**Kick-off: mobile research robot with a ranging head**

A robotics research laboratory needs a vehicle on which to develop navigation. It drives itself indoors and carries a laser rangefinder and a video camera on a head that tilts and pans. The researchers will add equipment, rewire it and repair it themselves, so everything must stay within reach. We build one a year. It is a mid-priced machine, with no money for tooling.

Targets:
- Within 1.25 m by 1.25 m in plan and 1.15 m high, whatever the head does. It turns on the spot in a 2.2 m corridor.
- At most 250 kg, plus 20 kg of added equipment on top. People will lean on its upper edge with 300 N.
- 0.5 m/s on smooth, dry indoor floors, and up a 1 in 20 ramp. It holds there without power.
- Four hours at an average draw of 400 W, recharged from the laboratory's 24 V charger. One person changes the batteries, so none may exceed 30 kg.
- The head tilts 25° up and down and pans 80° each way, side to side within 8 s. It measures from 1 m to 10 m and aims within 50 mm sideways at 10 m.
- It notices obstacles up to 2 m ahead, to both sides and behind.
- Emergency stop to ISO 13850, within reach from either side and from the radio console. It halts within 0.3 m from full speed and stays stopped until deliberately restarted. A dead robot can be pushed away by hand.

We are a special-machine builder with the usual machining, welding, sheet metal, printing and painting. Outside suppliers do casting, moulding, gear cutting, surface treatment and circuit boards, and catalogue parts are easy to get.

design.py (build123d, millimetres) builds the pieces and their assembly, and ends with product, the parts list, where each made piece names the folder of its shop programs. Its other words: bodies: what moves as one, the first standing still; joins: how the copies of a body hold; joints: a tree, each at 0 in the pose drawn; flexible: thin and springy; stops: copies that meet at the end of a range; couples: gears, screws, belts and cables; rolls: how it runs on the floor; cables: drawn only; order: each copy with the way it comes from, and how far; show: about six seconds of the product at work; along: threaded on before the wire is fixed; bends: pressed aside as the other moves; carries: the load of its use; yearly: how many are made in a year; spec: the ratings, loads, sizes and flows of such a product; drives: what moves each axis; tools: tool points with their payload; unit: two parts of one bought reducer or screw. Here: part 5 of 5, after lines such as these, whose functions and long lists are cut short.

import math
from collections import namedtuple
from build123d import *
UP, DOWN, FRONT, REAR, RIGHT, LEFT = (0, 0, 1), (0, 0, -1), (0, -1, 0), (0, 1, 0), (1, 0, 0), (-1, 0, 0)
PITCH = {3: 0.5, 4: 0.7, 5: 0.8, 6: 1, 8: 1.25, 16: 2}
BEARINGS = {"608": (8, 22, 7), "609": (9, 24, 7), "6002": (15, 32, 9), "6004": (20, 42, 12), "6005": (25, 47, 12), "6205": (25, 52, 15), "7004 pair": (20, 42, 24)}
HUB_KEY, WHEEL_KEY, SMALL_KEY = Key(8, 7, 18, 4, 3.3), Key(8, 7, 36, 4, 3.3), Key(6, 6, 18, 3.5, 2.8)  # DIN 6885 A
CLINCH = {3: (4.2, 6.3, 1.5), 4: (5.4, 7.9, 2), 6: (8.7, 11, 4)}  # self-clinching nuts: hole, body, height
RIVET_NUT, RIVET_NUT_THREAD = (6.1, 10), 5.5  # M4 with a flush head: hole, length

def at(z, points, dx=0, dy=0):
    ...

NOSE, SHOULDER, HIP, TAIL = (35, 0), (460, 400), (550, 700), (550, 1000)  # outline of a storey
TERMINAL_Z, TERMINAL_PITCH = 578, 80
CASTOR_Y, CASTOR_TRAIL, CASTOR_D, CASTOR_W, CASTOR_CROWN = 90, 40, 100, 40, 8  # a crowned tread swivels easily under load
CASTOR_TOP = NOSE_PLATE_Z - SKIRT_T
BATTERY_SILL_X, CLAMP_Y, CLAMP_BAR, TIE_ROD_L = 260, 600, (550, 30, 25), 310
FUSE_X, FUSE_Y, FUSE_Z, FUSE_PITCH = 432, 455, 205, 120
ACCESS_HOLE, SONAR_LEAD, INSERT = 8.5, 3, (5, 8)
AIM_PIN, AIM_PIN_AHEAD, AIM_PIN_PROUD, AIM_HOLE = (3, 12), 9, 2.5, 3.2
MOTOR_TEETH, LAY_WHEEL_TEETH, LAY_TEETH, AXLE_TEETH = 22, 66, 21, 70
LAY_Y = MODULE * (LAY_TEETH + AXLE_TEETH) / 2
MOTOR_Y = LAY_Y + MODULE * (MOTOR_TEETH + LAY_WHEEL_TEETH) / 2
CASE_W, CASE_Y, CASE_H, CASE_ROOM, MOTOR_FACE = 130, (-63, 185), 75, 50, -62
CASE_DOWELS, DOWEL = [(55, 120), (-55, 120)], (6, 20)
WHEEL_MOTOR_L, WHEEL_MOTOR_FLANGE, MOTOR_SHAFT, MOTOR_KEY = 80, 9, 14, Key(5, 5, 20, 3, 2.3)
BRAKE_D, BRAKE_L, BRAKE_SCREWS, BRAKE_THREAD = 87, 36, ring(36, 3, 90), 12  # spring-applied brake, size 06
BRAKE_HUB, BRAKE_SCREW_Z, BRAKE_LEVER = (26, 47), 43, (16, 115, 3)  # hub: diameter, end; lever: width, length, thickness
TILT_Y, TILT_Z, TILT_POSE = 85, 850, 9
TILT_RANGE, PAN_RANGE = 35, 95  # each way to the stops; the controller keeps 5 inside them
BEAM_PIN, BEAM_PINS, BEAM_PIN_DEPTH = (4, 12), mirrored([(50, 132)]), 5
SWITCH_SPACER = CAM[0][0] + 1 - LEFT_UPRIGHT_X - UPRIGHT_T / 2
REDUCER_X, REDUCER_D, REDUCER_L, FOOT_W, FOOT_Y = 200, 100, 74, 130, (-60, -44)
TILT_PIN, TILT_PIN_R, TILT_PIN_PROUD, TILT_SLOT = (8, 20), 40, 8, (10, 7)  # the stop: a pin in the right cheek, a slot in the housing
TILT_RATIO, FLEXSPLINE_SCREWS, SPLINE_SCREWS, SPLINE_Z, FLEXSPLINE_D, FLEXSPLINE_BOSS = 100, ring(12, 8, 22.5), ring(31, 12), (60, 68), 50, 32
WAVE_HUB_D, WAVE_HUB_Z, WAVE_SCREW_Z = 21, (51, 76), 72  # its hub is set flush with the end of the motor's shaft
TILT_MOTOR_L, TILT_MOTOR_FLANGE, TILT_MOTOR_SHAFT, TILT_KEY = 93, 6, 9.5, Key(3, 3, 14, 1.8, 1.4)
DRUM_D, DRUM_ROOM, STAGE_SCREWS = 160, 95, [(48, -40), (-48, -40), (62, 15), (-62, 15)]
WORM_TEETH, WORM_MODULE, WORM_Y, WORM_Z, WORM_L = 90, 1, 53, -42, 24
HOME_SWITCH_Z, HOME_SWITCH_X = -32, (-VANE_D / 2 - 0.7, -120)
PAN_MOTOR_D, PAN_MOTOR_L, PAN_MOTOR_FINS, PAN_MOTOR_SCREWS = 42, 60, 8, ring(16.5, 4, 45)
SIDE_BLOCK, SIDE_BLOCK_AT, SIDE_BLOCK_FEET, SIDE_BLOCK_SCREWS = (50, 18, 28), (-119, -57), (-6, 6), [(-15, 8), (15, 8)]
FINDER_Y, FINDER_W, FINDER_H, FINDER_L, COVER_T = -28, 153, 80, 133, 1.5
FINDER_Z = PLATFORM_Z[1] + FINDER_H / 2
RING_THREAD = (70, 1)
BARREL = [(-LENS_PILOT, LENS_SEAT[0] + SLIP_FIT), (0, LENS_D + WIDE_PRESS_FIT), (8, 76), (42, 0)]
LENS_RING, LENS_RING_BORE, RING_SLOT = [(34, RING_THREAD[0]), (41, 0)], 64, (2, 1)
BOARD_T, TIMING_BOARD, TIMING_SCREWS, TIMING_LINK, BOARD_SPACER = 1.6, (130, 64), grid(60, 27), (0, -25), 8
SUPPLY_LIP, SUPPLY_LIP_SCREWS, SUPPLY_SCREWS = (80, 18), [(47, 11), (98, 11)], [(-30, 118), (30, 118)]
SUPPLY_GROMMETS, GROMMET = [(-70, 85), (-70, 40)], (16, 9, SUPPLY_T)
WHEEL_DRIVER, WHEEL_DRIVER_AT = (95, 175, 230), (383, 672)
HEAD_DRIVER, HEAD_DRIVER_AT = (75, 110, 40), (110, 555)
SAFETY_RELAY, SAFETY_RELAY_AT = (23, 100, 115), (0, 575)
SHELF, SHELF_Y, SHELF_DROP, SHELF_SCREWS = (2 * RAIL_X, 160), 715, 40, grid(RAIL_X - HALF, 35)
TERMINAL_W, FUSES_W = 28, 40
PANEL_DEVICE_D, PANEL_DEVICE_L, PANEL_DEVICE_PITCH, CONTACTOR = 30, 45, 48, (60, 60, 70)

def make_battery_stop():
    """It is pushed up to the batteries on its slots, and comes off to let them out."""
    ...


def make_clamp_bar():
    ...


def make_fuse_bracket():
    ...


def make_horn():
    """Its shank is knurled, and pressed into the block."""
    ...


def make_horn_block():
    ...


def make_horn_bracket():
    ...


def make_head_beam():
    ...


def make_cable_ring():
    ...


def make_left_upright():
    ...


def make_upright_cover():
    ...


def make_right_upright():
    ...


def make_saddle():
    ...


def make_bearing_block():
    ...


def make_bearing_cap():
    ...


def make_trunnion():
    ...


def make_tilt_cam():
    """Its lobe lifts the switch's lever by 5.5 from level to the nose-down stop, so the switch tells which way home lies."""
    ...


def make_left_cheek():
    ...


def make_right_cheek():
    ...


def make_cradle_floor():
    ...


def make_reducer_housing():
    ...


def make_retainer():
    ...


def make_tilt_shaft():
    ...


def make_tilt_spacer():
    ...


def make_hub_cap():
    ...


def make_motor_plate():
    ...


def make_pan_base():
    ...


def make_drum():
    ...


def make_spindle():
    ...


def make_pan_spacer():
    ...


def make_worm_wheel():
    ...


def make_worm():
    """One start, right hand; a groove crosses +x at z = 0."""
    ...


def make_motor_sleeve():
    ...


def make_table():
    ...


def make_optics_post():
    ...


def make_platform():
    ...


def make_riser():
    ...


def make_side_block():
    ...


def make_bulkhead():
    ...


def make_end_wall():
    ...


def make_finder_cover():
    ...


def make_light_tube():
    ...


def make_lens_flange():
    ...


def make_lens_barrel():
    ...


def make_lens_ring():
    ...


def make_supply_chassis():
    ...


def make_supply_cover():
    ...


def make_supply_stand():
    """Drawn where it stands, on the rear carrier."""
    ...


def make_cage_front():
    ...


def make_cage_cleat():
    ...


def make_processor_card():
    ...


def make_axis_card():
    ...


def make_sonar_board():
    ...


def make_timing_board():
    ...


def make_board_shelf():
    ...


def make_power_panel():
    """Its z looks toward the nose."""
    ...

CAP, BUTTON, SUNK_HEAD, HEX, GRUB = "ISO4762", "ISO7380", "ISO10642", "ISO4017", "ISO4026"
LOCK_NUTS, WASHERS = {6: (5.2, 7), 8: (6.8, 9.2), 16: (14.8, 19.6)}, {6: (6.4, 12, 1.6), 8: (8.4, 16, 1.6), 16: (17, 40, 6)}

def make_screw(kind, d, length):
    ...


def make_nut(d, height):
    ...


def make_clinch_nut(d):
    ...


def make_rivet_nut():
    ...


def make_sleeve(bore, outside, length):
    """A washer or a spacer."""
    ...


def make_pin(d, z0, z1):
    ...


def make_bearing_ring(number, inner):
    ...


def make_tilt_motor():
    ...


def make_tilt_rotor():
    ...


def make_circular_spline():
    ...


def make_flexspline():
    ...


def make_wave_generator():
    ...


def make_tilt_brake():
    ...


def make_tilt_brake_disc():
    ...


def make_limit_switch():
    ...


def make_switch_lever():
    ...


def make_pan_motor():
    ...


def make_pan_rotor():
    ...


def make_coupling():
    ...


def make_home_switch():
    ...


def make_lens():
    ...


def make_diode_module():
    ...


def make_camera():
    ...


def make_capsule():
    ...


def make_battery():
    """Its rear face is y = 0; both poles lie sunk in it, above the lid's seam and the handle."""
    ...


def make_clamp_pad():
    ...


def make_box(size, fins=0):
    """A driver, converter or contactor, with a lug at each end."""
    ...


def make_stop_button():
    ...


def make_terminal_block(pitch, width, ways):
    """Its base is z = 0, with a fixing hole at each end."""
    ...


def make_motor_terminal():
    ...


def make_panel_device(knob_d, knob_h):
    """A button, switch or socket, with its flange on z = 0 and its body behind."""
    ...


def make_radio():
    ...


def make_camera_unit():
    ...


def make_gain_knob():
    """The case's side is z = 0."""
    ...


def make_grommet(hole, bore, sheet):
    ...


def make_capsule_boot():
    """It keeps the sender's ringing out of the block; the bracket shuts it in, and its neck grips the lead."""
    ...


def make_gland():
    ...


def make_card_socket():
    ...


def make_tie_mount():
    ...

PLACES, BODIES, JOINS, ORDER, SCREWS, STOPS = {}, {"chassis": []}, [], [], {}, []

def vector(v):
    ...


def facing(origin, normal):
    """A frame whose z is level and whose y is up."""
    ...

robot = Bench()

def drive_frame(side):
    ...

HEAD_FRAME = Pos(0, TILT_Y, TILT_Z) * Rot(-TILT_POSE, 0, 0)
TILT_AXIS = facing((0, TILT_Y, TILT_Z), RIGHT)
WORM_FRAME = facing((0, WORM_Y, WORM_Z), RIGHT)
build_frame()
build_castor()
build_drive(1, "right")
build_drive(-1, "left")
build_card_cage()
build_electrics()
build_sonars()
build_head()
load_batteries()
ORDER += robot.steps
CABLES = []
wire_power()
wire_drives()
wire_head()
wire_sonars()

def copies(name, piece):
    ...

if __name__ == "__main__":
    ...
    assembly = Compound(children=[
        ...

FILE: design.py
        *copies("Card socket", make_card_socket()),  # Card socket
        *copies("Processor card", make_processor_card()),  # Processor card
        *copies("Axis card", make_axis_card()),  # Axis card
        *copies("Cage front", make_cage_front()),  # Cage front
        *copies("Cage cleat", make_cage_cleat()),  # Cage cleat
        *copies("Wheel driver", make_box(WHEEL_DRIVER, 12)),  # Wheel driver
        *copies("Head driver", make_box(HEAD_DRIVER, 8)),  # Head driver
        *copies("Safety relay", make_box(SAFETY_RELAY)),  # Safety relay
        *copies("Board shelf", make_board_shelf()),  # Board shelf
        *copies("Board spacer", make_sleeve(3.2, 6, BOARD_SPACER)),  # Board spacer
        *copies("Sonar board", make_sonar_board()),  # Sonar board
        *copies("Shelf spacer", make_sleeve(4.3, 10, SHELF_DROP)),  # Shelf spacer
        *copies("Rivet nut M4", make_rivet_nut()),  # Rivet nut M4
        *copies("Power panel", make_power_panel()),  # Power panel
        *copies("Stop button", make_stop_button()),  # Stop button
        *copies("Start button", make_panel_device(30, 4)),  # Start button
        *copies("Isolator", make_panel_device(34, 24)),  # Isolator
        *copies("Charging socket", make_panel_device(32, 8)),  # Charging socket
        *copies("Contactor", make_box(CONTACTOR)),  # Contactor
        *copies("Terminal block", make_terminal_block(TERMINAL_PITCH, TERMINAL_W, 4)),  # Terminal block
        *copies("Fuse block", make_terminal_block(TERMINAL_PITCH, FUSES_W, 4)),  # Fuse block
        *copies("Fuse bracket", make_fuse_bracket()),  # Fuse bracket
        *copies("Main fuse", make_terminal_block(FUSE_PITCH, 36, 2)),  # Main fuse
        *copies("Radio modem", make_radio()),  # Radio modem
        *copies("Supply chassis", make_supply_chassis()),  # Supply chassis
        *copies("Clinch nut M3", make_clinch_nut(3)),  # Clinch nut M3
        *copies("Camera unit", make_camera_unit()),  # Camera unit
        *copies("Grommet", make_grommet(*GROMMET)),  # Grommet
        *copies("Supply cover", make_supply_cover()),  # Supply cover
        *copies("Gain knob", make_gain_knob()),  # Gain knob
        *copies("Supply stand", make_supply_stand()),  # Supply stand
        *copies("Horn block", make_horn_block()),  # Horn block
        *copies("Insert M4x8", make_sleeve(4, INSERT[0], -INSERT[1])),  # Insert M4x8
        *copies("Dowel 3x12", make_pin(AIM_PIN[0], 0, AIM_PIN[1])),  # Dowel 3x12
        *copies("Amber horn", make_horn()),  # Amber horn
        *copies("Capsule boot", make_capsule_boot()),  # Capsule boot
        *copies("Capsule", make_capsule()),  # Capsule
        *copies("Horn bracket", make_horn_bracket()),  # Horn bracket
        *copies("Horn", make_horn()),  # Horn
        *copies("Head beam", make_head_beam()),  # Head beam
        *copies("Cable ring", make_cable_ring()),  # Cable ring
        *copies("Left upright", make_left_upright()),  # Left upright
        *copies("Upright cover", make_upright_cover()),  # Upright cover
        *copies("Right upright", make_right_upright()),  # Right upright
        *copies("Saddle", make_saddle()),  # Saddle
        *copies("Tie mount", make_tie_mount()),  # Tie mount
        *copies("Switch spacer", make_sleeve(3.2, 6, SWITCH_SPACER)),  # Switch spacer
        *copies("Limit switch", make_limit_switch()),  # Limit switch
        *copies("Switch lever", make_switch_lever()),  # Switch lever
        *copies("Cradle floor", make_cradle_floor()),  # Cradle floor
        *copies("Pan base", make_pan_base()),  # Pan base
        *copies("Spindle", make_spindle()),  # Spindle
        *copies("Bearing 6005 inner ring", make_bearing_ring("6005", True)),  # Bearing 6005 inner ring
        *copies("Bearing 6005 outer ring", make_bearing_ring("6005", False)),  # Bearing 6005 outer ring
        *copies("Pan spacer", make_pan_spacer()),  # Pan spacer
        *copies("Worm wheel", make_worm_wheel()),  # Worm wheel
        *copies("Dowel 4x12", make_pin(BEAM_PIN[0], 0, BEAM_PIN[1])),  # Dowel 4x12
        *copies("Drum", make_drum()),  # Drum
        *copies("Bearing 608 inner ring", make_bearing_ring("608", True)),  # Bearing 608 inner ring
        *copies("Bearing 608 outer ring", make_bearing_ring("608", False)),  # Bearing 608 outer ring
        *copies("Worm", make_worm()),  # Worm
        *copies("Bearing 609 inner ring", make_bearing_ring("609", True)),  # Bearing 609 inner ring
        *copies("Bearing 609 outer ring", make_bearing_ring("609", False)),  # Bearing 609 outer ring
        *copies("Coupling", make_coupling()),  # Coupling
        *copies("Pan motor", make_pan_motor()),  # Pan motor
        *copies("Pan rotor", make_pan_rotor()),  # Pan rotor
        *copies("Motor sleeve", make_motor_sleeve()),  # Motor sleeve
        *copies("Home switch", make_home_switch()),  # Home switch
        *copies("Thin nut M8x1", make_nut(8, 4)),  # Thin nut M8x1
        *copies("Table", make_table()),  # Table
        *copies("Left cheek", make_left_cheek()),  # Left cheek
        *copies("Right cheek", make_right_cheek()),  # Right cheek
        *copies("Dowel 8x20", make_pin(TILT_PIN[0], 0, TILT_PIN[1])),  # Dowel 8x20
        *copies("Trunnion", make_trunnion()),  # Trunnion
        *copies("Tilt cam", make_tilt_cam()),  # Tilt cam
        *copies("Bearing block", make_bearing_block()),  # Bearing block
        *copies("Tilt brake", make_tilt_brake()),  # Tilt brake
        *copies("Tilt brake disc", make_tilt_brake_disc()),  # Tilt brake disc
        *copies("Bearing 6004 inner ring", make_bearing_ring("6004", True)),  # Bearing 6004 inner ring
        *copies("Bearing 6004 outer ring", make_bearing_ring("6004", False)),  # Bearing 6004 outer ring
        *copies("Bearing cap", make_bearing_cap()),  # Bearing cap
        *copies("Reducer housing", make_reducer_housing()),  # Reducer housing
        *copies("Tilt shaft", make_tilt_shaft()),  # Tilt shaft
        *copies("Bearing 7004 pair inner ring", make_bearing_ring("7004 pair", True)),  # Bearing 7004 pair inner ring
        *copies("Bearing 7004 pair outer ring", make_bearing_ring("7004 pair", False)),  # Bearing 7004 pair outer ring
        *copies("Retainer", make_retainer()),  # Retainer
        *copies("Tilt spacer", make_tilt_spacer()),  # Tilt spacer
        *copies("Circular spline", make_circular_spline()),  # Circular spline
        *copies("Flexspline", make_flexspline()),  # Flexspline
        *copies("Motor plate", make_motor_plate()),  # Motor plate
        *copies("Tilt motor", make_tilt_motor()),  # Tilt motor
        *copies("Tilt rotor", make_tilt_rotor()),  # Tilt rotor
        *copies("Wave generator", make_wave_generator()),  # Wave generator
        *copies("Motor terminal", make_motor_terminal()),  # Motor terminal
        *copies("Hub cap", make_hub_cap()),  # Hub cap
        *copies("Platform", make_platform()),  # Platform
        *copies("Gland", make_gland()),  # Gland
        *copies("Bulkhead", make_bulkhead()),  # Bulkhead
        *copies("Riser", make_riser()),  # Riser
        *copies("Timing board", make_timing_board()),  # Timing board
        *copies("Laser diode", make_diode_module()),  # Laser diode
        *copies("Detector", make_diode_module()),  # Detector
        *copies("End wall", make_end_wall()),  # End wall
        *copies("Side block", make_side_block()),  # Side block
        *copies("Camera", make_camera()),  # Camera
        *copies("Optics post", make_optics_post()),  # Optics post
        *copies("Light tube", make_light_tube()),  # Light tube
        *copies("Lens flange", make_lens_flange()),  # Lens flange
        *copies("Lens barrel", make_lens_barrel()),  # Lens barrel
        *copies("Lens", make_lens()),  # Lens
        *copies("Lens ring", make_lens_ring()),  # Lens ring
        *copies("Finder cover", make_finder_cover()),  # Finder cover
        *copies("Battery", make_battery()),  # Battery
        *copies("Battery stop", make_battery_stop()),  # Battery stop
        *copies("Washer M6", make_sleeve(*WASHERS[6])),  # Washer M6
        *copies("Clamp bar", make_clamp_bar()),  # Clamp bar
        *copies("Clamp pad", make_clamp_pad()),  # Clamp pad
        *copies("Bolt M8x30", make_screw(HEX, 8, 30)),  # Bolt M8x30
        *copies("Bolt M8x70", make_screw(HEX, 8, 70)),  # Bolt M8x70
        *copies("Button screw M3x6", make_screw(BUTTON, 3, 6)),  # Button screw M3x6
        *copies("Button screw M3x8", make_screw(BUTTON, 3, 8)),  # Button screw M3x8
        *copies("Button screw M4x6", make_screw(BUTTON, 4, 6)),  # Button screw M4x6
        *copies("Button screw M4x8", make_screw(BUTTON, 4, 8)),  # Button screw M4x8
        *copies("Button screw M4x10", make_screw(BUTTON, 4, 10)),  # Button screw M4x10
        *copies("Button screw M4x20", make_screw(BUTTON, 4, 20)),  # Button screw M4x20
        *copies("Cap screw M3x8", make_screw(CAP, 3, 8)),  # Cap screw M3x8
        *copies("Cap screw M3x12", make_screw(CAP, 3, 12)),  # Cap screw M3x12
        *copies("Cap screw M3x14", make_screw(CAP, 3, 14)),  # Cap screw M3x14
        *copies("Cap screw M3x16", make_screw(CAP, 3, 16)),  # Cap screw M3x16
        *copies("Cap screw M3x50", make_screw(CAP, 3, 50)),  # Cap screw M3x50
        *copies("Cap screw M4x10", make_screw(CAP, 4, 10)),  # Cap screw M4x10
        *copies("Cap screw M4x12", make_screw(CAP, 4, 12)),  # Cap screw M4x12
        *copies("Cap screw M4x14", make_screw(CAP, 4, 14)),  # Cap screw M4x14
        *copies("Cap screw M4x16", make_screw(CAP, 4, 16)),  # Cap screw M4x16
        *copies("Cap screw M4x18", make_screw(CAP, 4, 18)),  # Cap screw M4x18
        *copies("Cap screw M4x20", make_screw(CAP, 4, 20)),  # Cap screw M4x20
        *copies("Cap screw M4x40", make_screw(CAP, 4, 40)),  # Cap screw M4x40
        *copies("Cap screw M4x45", make_screw(CAP, 4, 45)),  # Cap screw M4x45
        *copies("Cap screw M4x55", make_screw(CAP, 4, 55)),  # Cap screw M4x55
        *copies("Cap screw M4x70", make_screw(CAP, 4, 70)),  # Cap screw M4x70
        *copies("Cap screw M5x12", make_screw(CAP, 5, 12)),  # Cap screw M5x12
        *copies("Cap screw M5x16", make_screw(CAP, 5, 16)),  # Cap screw M5x16
        *copies("Cap screw M5x18", make_screw(CAP, 5, 18)),  # Cap screw M5x18
        *copies("Cap screw M5x25", make_screw(CAP, 5, 25)),  # Cap screw M5x25
        *copies("Cap screw M5x30", make_screw(CAP, 5, 30)),  # Cap screw M5x30
        *copies("Cap screw M5x35", make_screw(CAP, 5, 35)),  # Cap screw M5x35
        *copies("Cap screw M5x50", make_screw(CAP, 5, 50)),  # Cap screw M5x50
        *copies("Cap screw M6x18", make_screw(CAP, 6, 18)),  # Cap screw M6x18
        *copies("Cap screw M6x30", make_screw(CAP, 6, 30)),  # Cap screw M6x30
        *copies("Cap screw M6x35", make_screw(CAP, 6, 35)),  # Cap screw M6x35
        *copies("Cap screw M6x80", make_screw(CAP, 6, 80)),  # Cap screw M6x80
        *copies("Cap screw M8x25", make_screw(CAP, 8, 25)),  # Cap screw M8x25
        *copies("Cap screw M8x65", make_screw(CAP, 8, 65)),  # Cap screw M8x65
        *copies("Countersunk screw M3x10", make_screw(SUNK_HEAD, 3, 10)),  # Countersunk screw M3x10
        *copies("Countersunk screw M4x16", make_screw(SUNK_HEAD, 4, 16)),  # Countersunk screw M4x16
        *copies("Set screw M4x6", make_screw(GRUB, 4, 6)),  # Set screw M4x6
        *copies("Set screw M5x12", make_screw(GRUB, 5, 12)),  # Set screw M5x12
    ])

TUBING, PLATE, SHEET, STEEL, ACETAL = "aluminium 6063-T6", "aluminium 6061-T6", "aluminium 5052-H32", "steel C45", "acetal (POM)"
BARE, BLACK, WHITE, BLACKENED = "aluminium", "black anodised", "white paint", "blackened steel"


def made(material, finish, *names, **more):
    return {name: {"folder": name.lower().replace(" ", "_"), "material": material, "finish": finish, **more} for name in names}


def bought(what, *parts, **more):
    """One unit: each part is (name, finish, grams), and may end with its threads; further words belong to the first."""
    return {name: {"bought": what, "finish": finish, "grams": grams, **dict(zip(["threads"], own)), **(more if k == 0 else {})} for k, (name, finish, grams, *own) in enumerate(parts)}


def threads(points, way, d, depth, male=False, pitch=None):
    return [{"male": male, "d": d, "pitch": pitch or PITCH[d], "from": vector(p), "to": vector(Vector(p) + Vector(way) * depth)} for p in points]


def hinge(name, on, moves, frame, **more):
    return {"name": name, "type": "hinge", "on": on, "moves": moves, "at": vector(frame.position), "axis": vector(frame.z_axis.direction), **more}


DRIVE_SIDES = (("right", 1, 1), ("left", -1, 2))

product = {
    "name": "Research robot",
    "yearly": 1,
    "pieces": {
        **made(TUBING, BARE, "Nose tube", "Middle diagonal", "Top diagonal", "Facet", "Flank", "Ear", "Shoulder tube", "Middle well tube", "Side tube"),
        **made(TUBING, BARE, "Bottom tail tube", "Middle tail tube", "Top tail tube", "Sill", "Bottom diagonal", "Bottom cross tube", "Bottom facet"),
        **made(TUBING, BARE, "Bottom well tube", "Battery sill", "Top cross tube", "Ear strut", "Tail link", "Shelf rail", "Right outrigger", "Left outrigger"),
        **made(TUBING, BARE, "Front carrier", "Rear carrier", "Front rail", "Corner rail", "Side rail", "Rear rail", "Lower post", "Drive post", "Upper post", "Drilled post", "Terminal post"),
        **made(SHEET, BARE, "Nose post", "Nose plate", "Bottom deck", "Middle deck", "Wheel guard", "Sonar plate", "Rear sonar plate", "Nose gusset", "Tab", "Castor skirt"),
        **made(SHEET, BARE, "Battery tray", "Battery cleat", "Battery stop", "Fuse bracket", "Supply stand", "Cage side", "Cage front", "Cage cleat", "Board shelf"),
        **made(SHEET, BLACK, "Horn bracket", "Upright cover"),
        **made(SHEET, WHITE, "Finder cover"),
        **made(SHEET, "#d3d5d3 paint", "Supply chassis", "Supply cover"),
        **made(PLATE, BARE, "Clamp bar", "Gear case", "Drive plate", "Cable ring", "Retainer", "Pan base", "Table", "Platform", "Riser", "Side block"),
        **made(PLATE, BARE, "Lens flange", "Cage shelf"),
        **made(PLATE, BLACK, "Head beam", "Left upright", "Right upright", "Saddle", "Bearing block", "Bearing cap", "Tilt cam", "Left cheek", "Right cheek"),
        **made(PLATE, BLACK, "Cradle floor", "Reducer housing", "Hub cap", "Motor plate", "Motor sleeve", "Optics post", "Light tube"),
        **made(PLATE, BLACK, "Lens barrel", threads=threads([(0, 0, BARREL[-1][0])], DOWN, RING_THREAD[0], BARREL[-1][0] - LENS_RING[0][0], pitch=RING_THREAD[1])),
        **made(PLATE, BLACK, "Lens ring", threads=threads([(0, 0, LENS_RING[0][0])], UP, RING_THREAD[0], LENS_RING[1][0] - LENS_RING[0][0], True, RING_THREAD[1])),
        **made(PLATE, "#e6e3d8 paint", "Drum", threads=threads([(-DRUM_D / 2, 0, HOME_SWITCH_Z)], RIGHT, 8, (DRUM_D - DRUM_ROOM) / 2, pitch=1)),
        **made(PLATE, WHITE, "Bulkhead", "End wall"),
        **made("alloy steel 42CrMo4", "steel", "Layshaft", "Axle gear", "Lay wheel", "Motor pinion"),  # quenched and tempered bar, 30 HRC
        **made(STEEL, "steel", "Tilt shaft", "Tilt spacer", "Spindle", "Pan spacer", "Worm"),
        **made(STEEL, BLACKENED, "Axle", "Wheel sleeve", "Trunnion"),
        **made("phosphor bronze", "bronze", "Worm wheel"),
        **made(ACETAL, "#e6d6bc plastic", "Horn"),
        "Amber horn": {"folder": "horn", "material": ACETAL, "finish": "#dd9650 plastic"},
        **made(ACETAL, "#bfa07a plastic", "Horn block"),
        **made(ACETAL, "#e4dfcc plastic", "Sight plate"),
        **made("phenolic laminate", "#6b4a30 plastic", "Power panel"),
        **made("FR4", "green plastic", "Processor card", "Axis card", "Backplane", "Sonar board", "Timing board"),
        **{name: {"bought": size} for name, size in SCREWS.items()},
        **{f"Lock nut M{d}": {"bought": f"ISO7040 M{d}"} for d in LOCK_NUTS},
        "Cap screw M6x30": {"bought": "ISO4762 M6x30", "finish": "zinc steel"},
        **{f"Washer M{d}": {"bought": f"ISO7089 M{d}"} for d in (6, 8)},
        "Nut M6": {"bought": "ISO4032 M6"},
        "Insert M4x8": {"bought": "INSERT M4x8"},
        "Thin nut M8x1": {"bought": "ISO4035 M8x1"},
        "Gland": {"bought": "GLAND M12"},
        **{f"Clinch nut M{d}": {"bought": f"CLINCH M{d}"} for d in CLINCH},
        **bought("blind rivet nut M4, flush head", ("Rivet nut M4", "zinc steel", 1.2), threads=threads([(0, 0, -RIVET_NUT[1])], UP, 4, RIVET_NUT_THREAD)),
        **bought("heavy washer DIN 7349 17 x 40 x 6", ("Washer M16", "zinc steel", 48)),
        **{f"Dowel {d}x{length}": {"bought": f"ISO2338 {d}x{length}"} for d, length in (DOWEL, AIM_PIN, BEAM_PIN, TILT_PIN)},
        **{f"Bearing {number} {part} ring": {"bought": f"BEARING {number}"} for number in BEARINGS if number.isdigit() for part in ("inner", "outer")},
        **bought("matched pair of sealed angular contact bearings 7004 AC, back to back, light preload, 20 x 42 x 24", ("Bearing 7004 pair inner ring", "steel", 45), ("Bearing 7004 pair outer ring", "steel", 90)),
        **{f"Key {k.width}x{k.height}x{k.length}": {"bought": f"parallel key DIN 6885 A {k.width}x{k.height}x{k.length}", "material": STEEL, "finish": "steel"} for k in (HUB_KEY, WHEEL_KEY, SMALL_KEY)},
        "Tie rod": {"bought": f"ROD M6x{TIE_ROD_L}"},
        **bought("plain spacer 3.2 x 6 x 8, brass", ("Board spacer", "brass", 1.4)),
        **bought("plain spacer 3.2 x 6 x 32, brass", ("Switch spacer", "brass", 5.5)),
        **bought("plain spacer 6.4 x 12 x 32, aluminium", ("Crush sleeve M6", BARE, 7)),
        **bought("plain spacer 8.4 x 14 x 32, zinc-plated steel", ("Crush sleeve M8", "zinc steel", 25)),
        **bought("plain spacer 4.3 x 10 x 40, aluminium", ("Shelf spacer", BARE, 6)),
        **bought("swivel castor 100 x 40 with crowned tread, trail 40, plate 135 x 100, double ball race, 250 kg", ("Castor plate", "zinc steel", 800), ("Castor fork", "zinc steel", 900), ("Castor wheel", "black rubber", 650)),
        **bought("drive wheel 300 x 50 with solid rubber tyre, bore 25 with keyway, 350 kg", ("Wheel centre", BARE, 2400), ("Tyre", "black rubber", 1500)),
        **bought("stepper motor NEMA 34, 200 steps, 4.5 N m, 24 V 5.5 A, double shaft", ("Wheel motor", "black paint", 1700), ("Wheel rotor", "steel", 700), threads=threads(at(-WHEEL_MOTOR_L, BRAKE_SCREWS), UP, 4, BRAKE_THREAD)),
        **bought(
            "spring-applied brake 4 N m with latching hand release lever and lever switch, bore 14 H7, 24 V 20 W", ("Wheel brake", "zinc steel", 900),
            ("Wheel brake disc", "steel", 170, threads([(-BRAKE_HUB[0] / 2, 0, BRAKE_SCREW_Z)], RIGHT, 4, (BRAKE_HUB[0] - MOTOR_SHAFT) / 2)),
        ),
        **bought("hollow-shaft optical encoder with clamp hub, 500 lines, 5 V 0.3 W", ("Encoder", "#2a2c2e paint", 130), ("Encoder hub", "steel", 40)),
        **bought("round stepper motor NEMA 34, 200 steps, 1.4 N m, 24 V 3 A", ("Tilt motor", "#6f98a8 paint", 1850), ("Tilt rotor", "steel", 650)),
        **bought(
            "strain wave reducer component set, size 20, 100:1, 40 N m", ("Circular spline", "steel", 110), ("Flexspline", "steel", 60),
            ("Wave generator", "steel", 110, threads([(-WAVE_HUB_D / 2, 0, WAVE_SCREW_Z)], RIGHT, 4, (WAVE_HUB_D - TILT_MOTOR_SHAFT) / 2)),
        ),
        **bought("permanent-magnet power-off brake 8 N m, 24 V 15 W, hub bored 20 F7", ("Tilt brake", "zinc steel", 650), ("Tilt brake disc", "steel", 180)),
        "Limit switch": {"bought": "lever microswitch 24 V 1 A", "finish": "#4a4436 plastic", "grams": 7},
        "Switch lever": {"bought": "lever microswitch 24 V 1 A", "finish": "stainless steel", "grams": 1, "flexible": True},
        **bought("finned stepper motor 42 mm, 200 steps, 0.2 N m, 24 V 1 A", ("Pan motor", "black paint", 260), ("Pan rotor", "steel", 80), threads=threads(at(0, PAN_MOTOR_SCREWS), DOWN, 3, 5)),
        **bought("slit clamp coupling 16 x 22, bores 8 and 5", ("Coupling", BARE, 9)),
        **bought("inductive proximity sensor M8 for all metals, 2 mm, with plug, 12 V 0.1 W", ("Home switch", "brass", 30), threads=threads([(0, 0, 0)], UP, 8, 50, True, 1)),
        **bought("coated plano-convex lens 66 mm, f 143", ("Lens", "#1f4f6e glass", 95), material="glass"),
        **bought("laser diode 850 nm, 30 mW continuous, in hood, 5 V 0.3 W", ("Laser diode", "brass", 45)),
        **bought("PIN photodiode detector 10 x 10 with 850 nm filter, in hood, 12 V 0.01 W", ("Detector", "brass", 45)),
        **bought("CCD video camera with 12 mm lens, 12 V 3 W", ("Camera", "#55585a paint", 280), threads=threads([(x, 0, z) for x, z in SIDE_BLOCK_SCREWS], REAR, 4, 10)),
        **bought("ultrasonic transducer capsule 16 mm, 40 kHz, 12 V 0.1 W", ("Capsule", "black plastic", 2)),
        **bought("sealed lead-acid battery 12 V 80 Ah, front terminals, with handle", ("Battery", "#26262a plastic", 25000)),
        **bought("stepper motor driver 24 V 7 A with brake output", ("Wheel driver", "#cfcdc4 paint", 2800)),
        **bought("stepper motor driver 24 V 3.5 A with brake output", ("Head driver", "black paint", 350)),
        **bought("fused DC converter 24 V to 5 V 8 A", ("Converter 5 V", BARE, 250)),
        **bought("fused DC converter 24 V to 12 V 3 A", ("Converter 12 V", BARE, 250)),
        **bought("contactor 24 V 50 A with mirror contact and auxiliary contact, coil 4 W", ("Contactor", "#3a3a3a plastic", 400)),
        **bought("safety relay 24 V 6 A with two outputs and monitored start, 3 W", ("Safety relay", "#d8b43a plastic", 200)),
        **bought("main fuse 24 V 40 A in holder", ("Main fuse", "#e2ddd0 plastic", 120)),
        **bought("blade fuse block 24 V, 4 ways: 15 A, 15 A, 3 A, 5 A", ("Fuse block", "#3a3a3a plastic", 90)),
        **bought("terminal block, 4 ways, 40 A", ("Terminal block", "#e8e6e0 plastic", 70)),
        **bought("terminal block, 4 ways, 6 A", ("Motor terminal", "#e8e6e0 plastic", 10)),
        **bought("latching emergency stop switch in a box, normally closed, 24 V 6 A", ("Stop button", "red plastic", 130)),
        **bought("push button switch, normally open, 24 V 6 A", ("Start button", "green plastic", 70)),
        **bought("battery isolator switch 24 V 100 A", ("Isolator", "black plastic", 130)),
        **bought("charging socket 24 V 30 A", ("Charging socket", "black plastic", 70)),
        **bought("radio modem 9600 baud with stub aerial and fail-safe stop relay, 12 V 4 W", ("Radio modem", "#cfcdbf paint", 450)),
        **bought("fused camera control unit with frame store and serial port, 24 V 8 W", ("Camera unit", BARE, 700), threads=threads(at(0, SUPPLY_SCREWS), UP, 4, 10)),
        **bought("rubber grommet for a 16 mm hole", ("Grommet", "black rubber", 2), material="rubber"),
        **bought("rubber grommet for a 50 mm hole", ("Deck grommet", "black rubber", 6), material="rubber"),
        **bought("rubber boot for a 16 mm capsule, with a bush for a 3 mm cable", ("Capsule boot", "black rubber", 5), material="rubber"),
        **bought("card edge socket, 2 x 12 contacts at 3.96", ("Card socket", "#1f3f7a plastic", 10)),
        **bought("self-adhesive cable tie mount 25 x 12", ("Tie mount", "white plastic", 1)),
        **bought("nylon cable tie 4 x 200", ("Cable tie", "white plastic", 1), flexible=True),
        **bought("fluted knob 16 on a 6 mm push-in spindle", ("Gain knob", "black plastic", 4)),
        **bought("self-adhesive EPDM sponge strip 30 x 10, 460 long", ("Clamp pad", "black rubber", 25), material="foam"),
    },
    "bodies": BODIES,
    "joins": JOINS,
    "joints": [
        *[joint for name, side, _ in DRIVE_SIDES for joint in (
            hinge(f"{name} wheel", "chassis", f"{name} wheel", drive_frame(side)),
            hinge(f"{name} layshaft", "chassis", f"{name} layshaft", drive_frame(side) * Pos(0, LAY_Y)),
            hinge(f"{name} rotor", "chassis", f"{name} rotor", drive_frame(side) * Pos(0, MOTOR_Y, MOTOR_FACE)),
        )],
        hinge("castor swivel", "chassis", "castor fork", Pos(0, CASTOR_Y, CASTOR_TOP - 20)),
        hinge("castor wheel", "castor fork", "castor wheel", facing((0, CASTOR_Y - CASTOR_TRAIL, CASTOR_D / 2), RIGHT)),
        hinge("tilt", "chassis", "cradle", TILT_AXIS, range=[TILT_POSE - TILT_RANGE, TILT_POSE + TILT_RANGE]),
        hinge("tilt rotor", "chassis", "tilt rotor", TILT_AXIS * Pos(0, 0, REDUCER_X + REDUCER_L)),
        hinge("pan", "cradle", "turntable", HEAD_FRAME * Pos(0, 0, WORM_Z), range=[-PAN_RANGE, PAN_RANGE]),
        hinge("worm", "cradle", "worm", HEAD_FRAME * WORM_FRAME),
    ],
    "stops": STOPS,
    "couples": [
        *[couple for name, _, k in DRIVE_SIDES for couple in (
            {"follows": f"{name} layshaft", "drive": f"{name} wheel", "ratio": -AXLE_TEETH / LAY_TEETH, "between": [f"Layshaft-{k}", f"Axle gear-{k}"]},
            {"follows": f"{name} rotor", "drive": f"{name} layshaft", "ratio": -LAY_WHEEL_TEETH / MOTOR_TEETH, "between": [f"Motor pinion-{k}", f"Lay wheel-{k}"]},
        )],
        {"follows": "tilt rotor", "drive": "tilt", "ratio": -TILT_RATIO, "between": ["Wave generator-1", "Flexspline-1"], "unit": True},
        {"follows": "worm", "drive": "pan", "ratio": WORM_TEETH, "between": ["Worm-1", "Worm wheel-1"]},
    ],
    "drives": [
        *[{"joint": f"{name} wheel", "by": [f"Wheel motor-{k}", f"Wheel rotor-{k}"], "rated": 20, "peak": 40, "speed": 190, "brake": True} for name, _, k in DRIVE_SIDES],
        {"joint": "tilt", "by": ["Tilt motor-1", "Tilt rotor-1"], "rated": 40, "peak": 80, "speed": 20, "brake": True},
        {"joint": "pan", "by": ["Pan motor-1", "Pan rotor-1"], "rated": 3, "peak": 6, "speed": 25},
    ],
    "tools": [{"on": "Platform-1", "at": vector((HEAD_FRAME * Pos(0, FINDER_Y, FINDER_Z)).position), "payload_kg": 2}],
    "bends": [["Switch lever-1", "Tilt cam-1"]],
    "rolls": {"along": list(FRONT), "wheels": [["right wheel", "Tyre-1"], ["left wheel", "Tyre-2"], ["castor wheel", "Castor wheel-1"]]},
    "carries": [{"on": ["Front carrier-1", "Rear carrier-1"], "newtons": 200}],
    "cables": CABLES,
    "order": ORDER,
    "show": [
        {"move": {"roll": 500, "tilt": TILT_POSE}, "seconds": 1.5},
        {"move": {"pan": 80}, "seconds": 1},
        {"move": {"pan": -80, "tilt": 35}, "seconds": 1.6},
        {"move": {"pan": 0, "tilt": -18}, "seconds": 1.2},
        {"move": {"roll": 0, "tilt": 0}, "seconds": 1.5},
    ],
    "spec": {
        "size": [2 * HIP[0], 1010, 990],
        "grams": 220000,
        "volts": 24,
        "watts": 400,
        "run_hours": 4,
    },
}
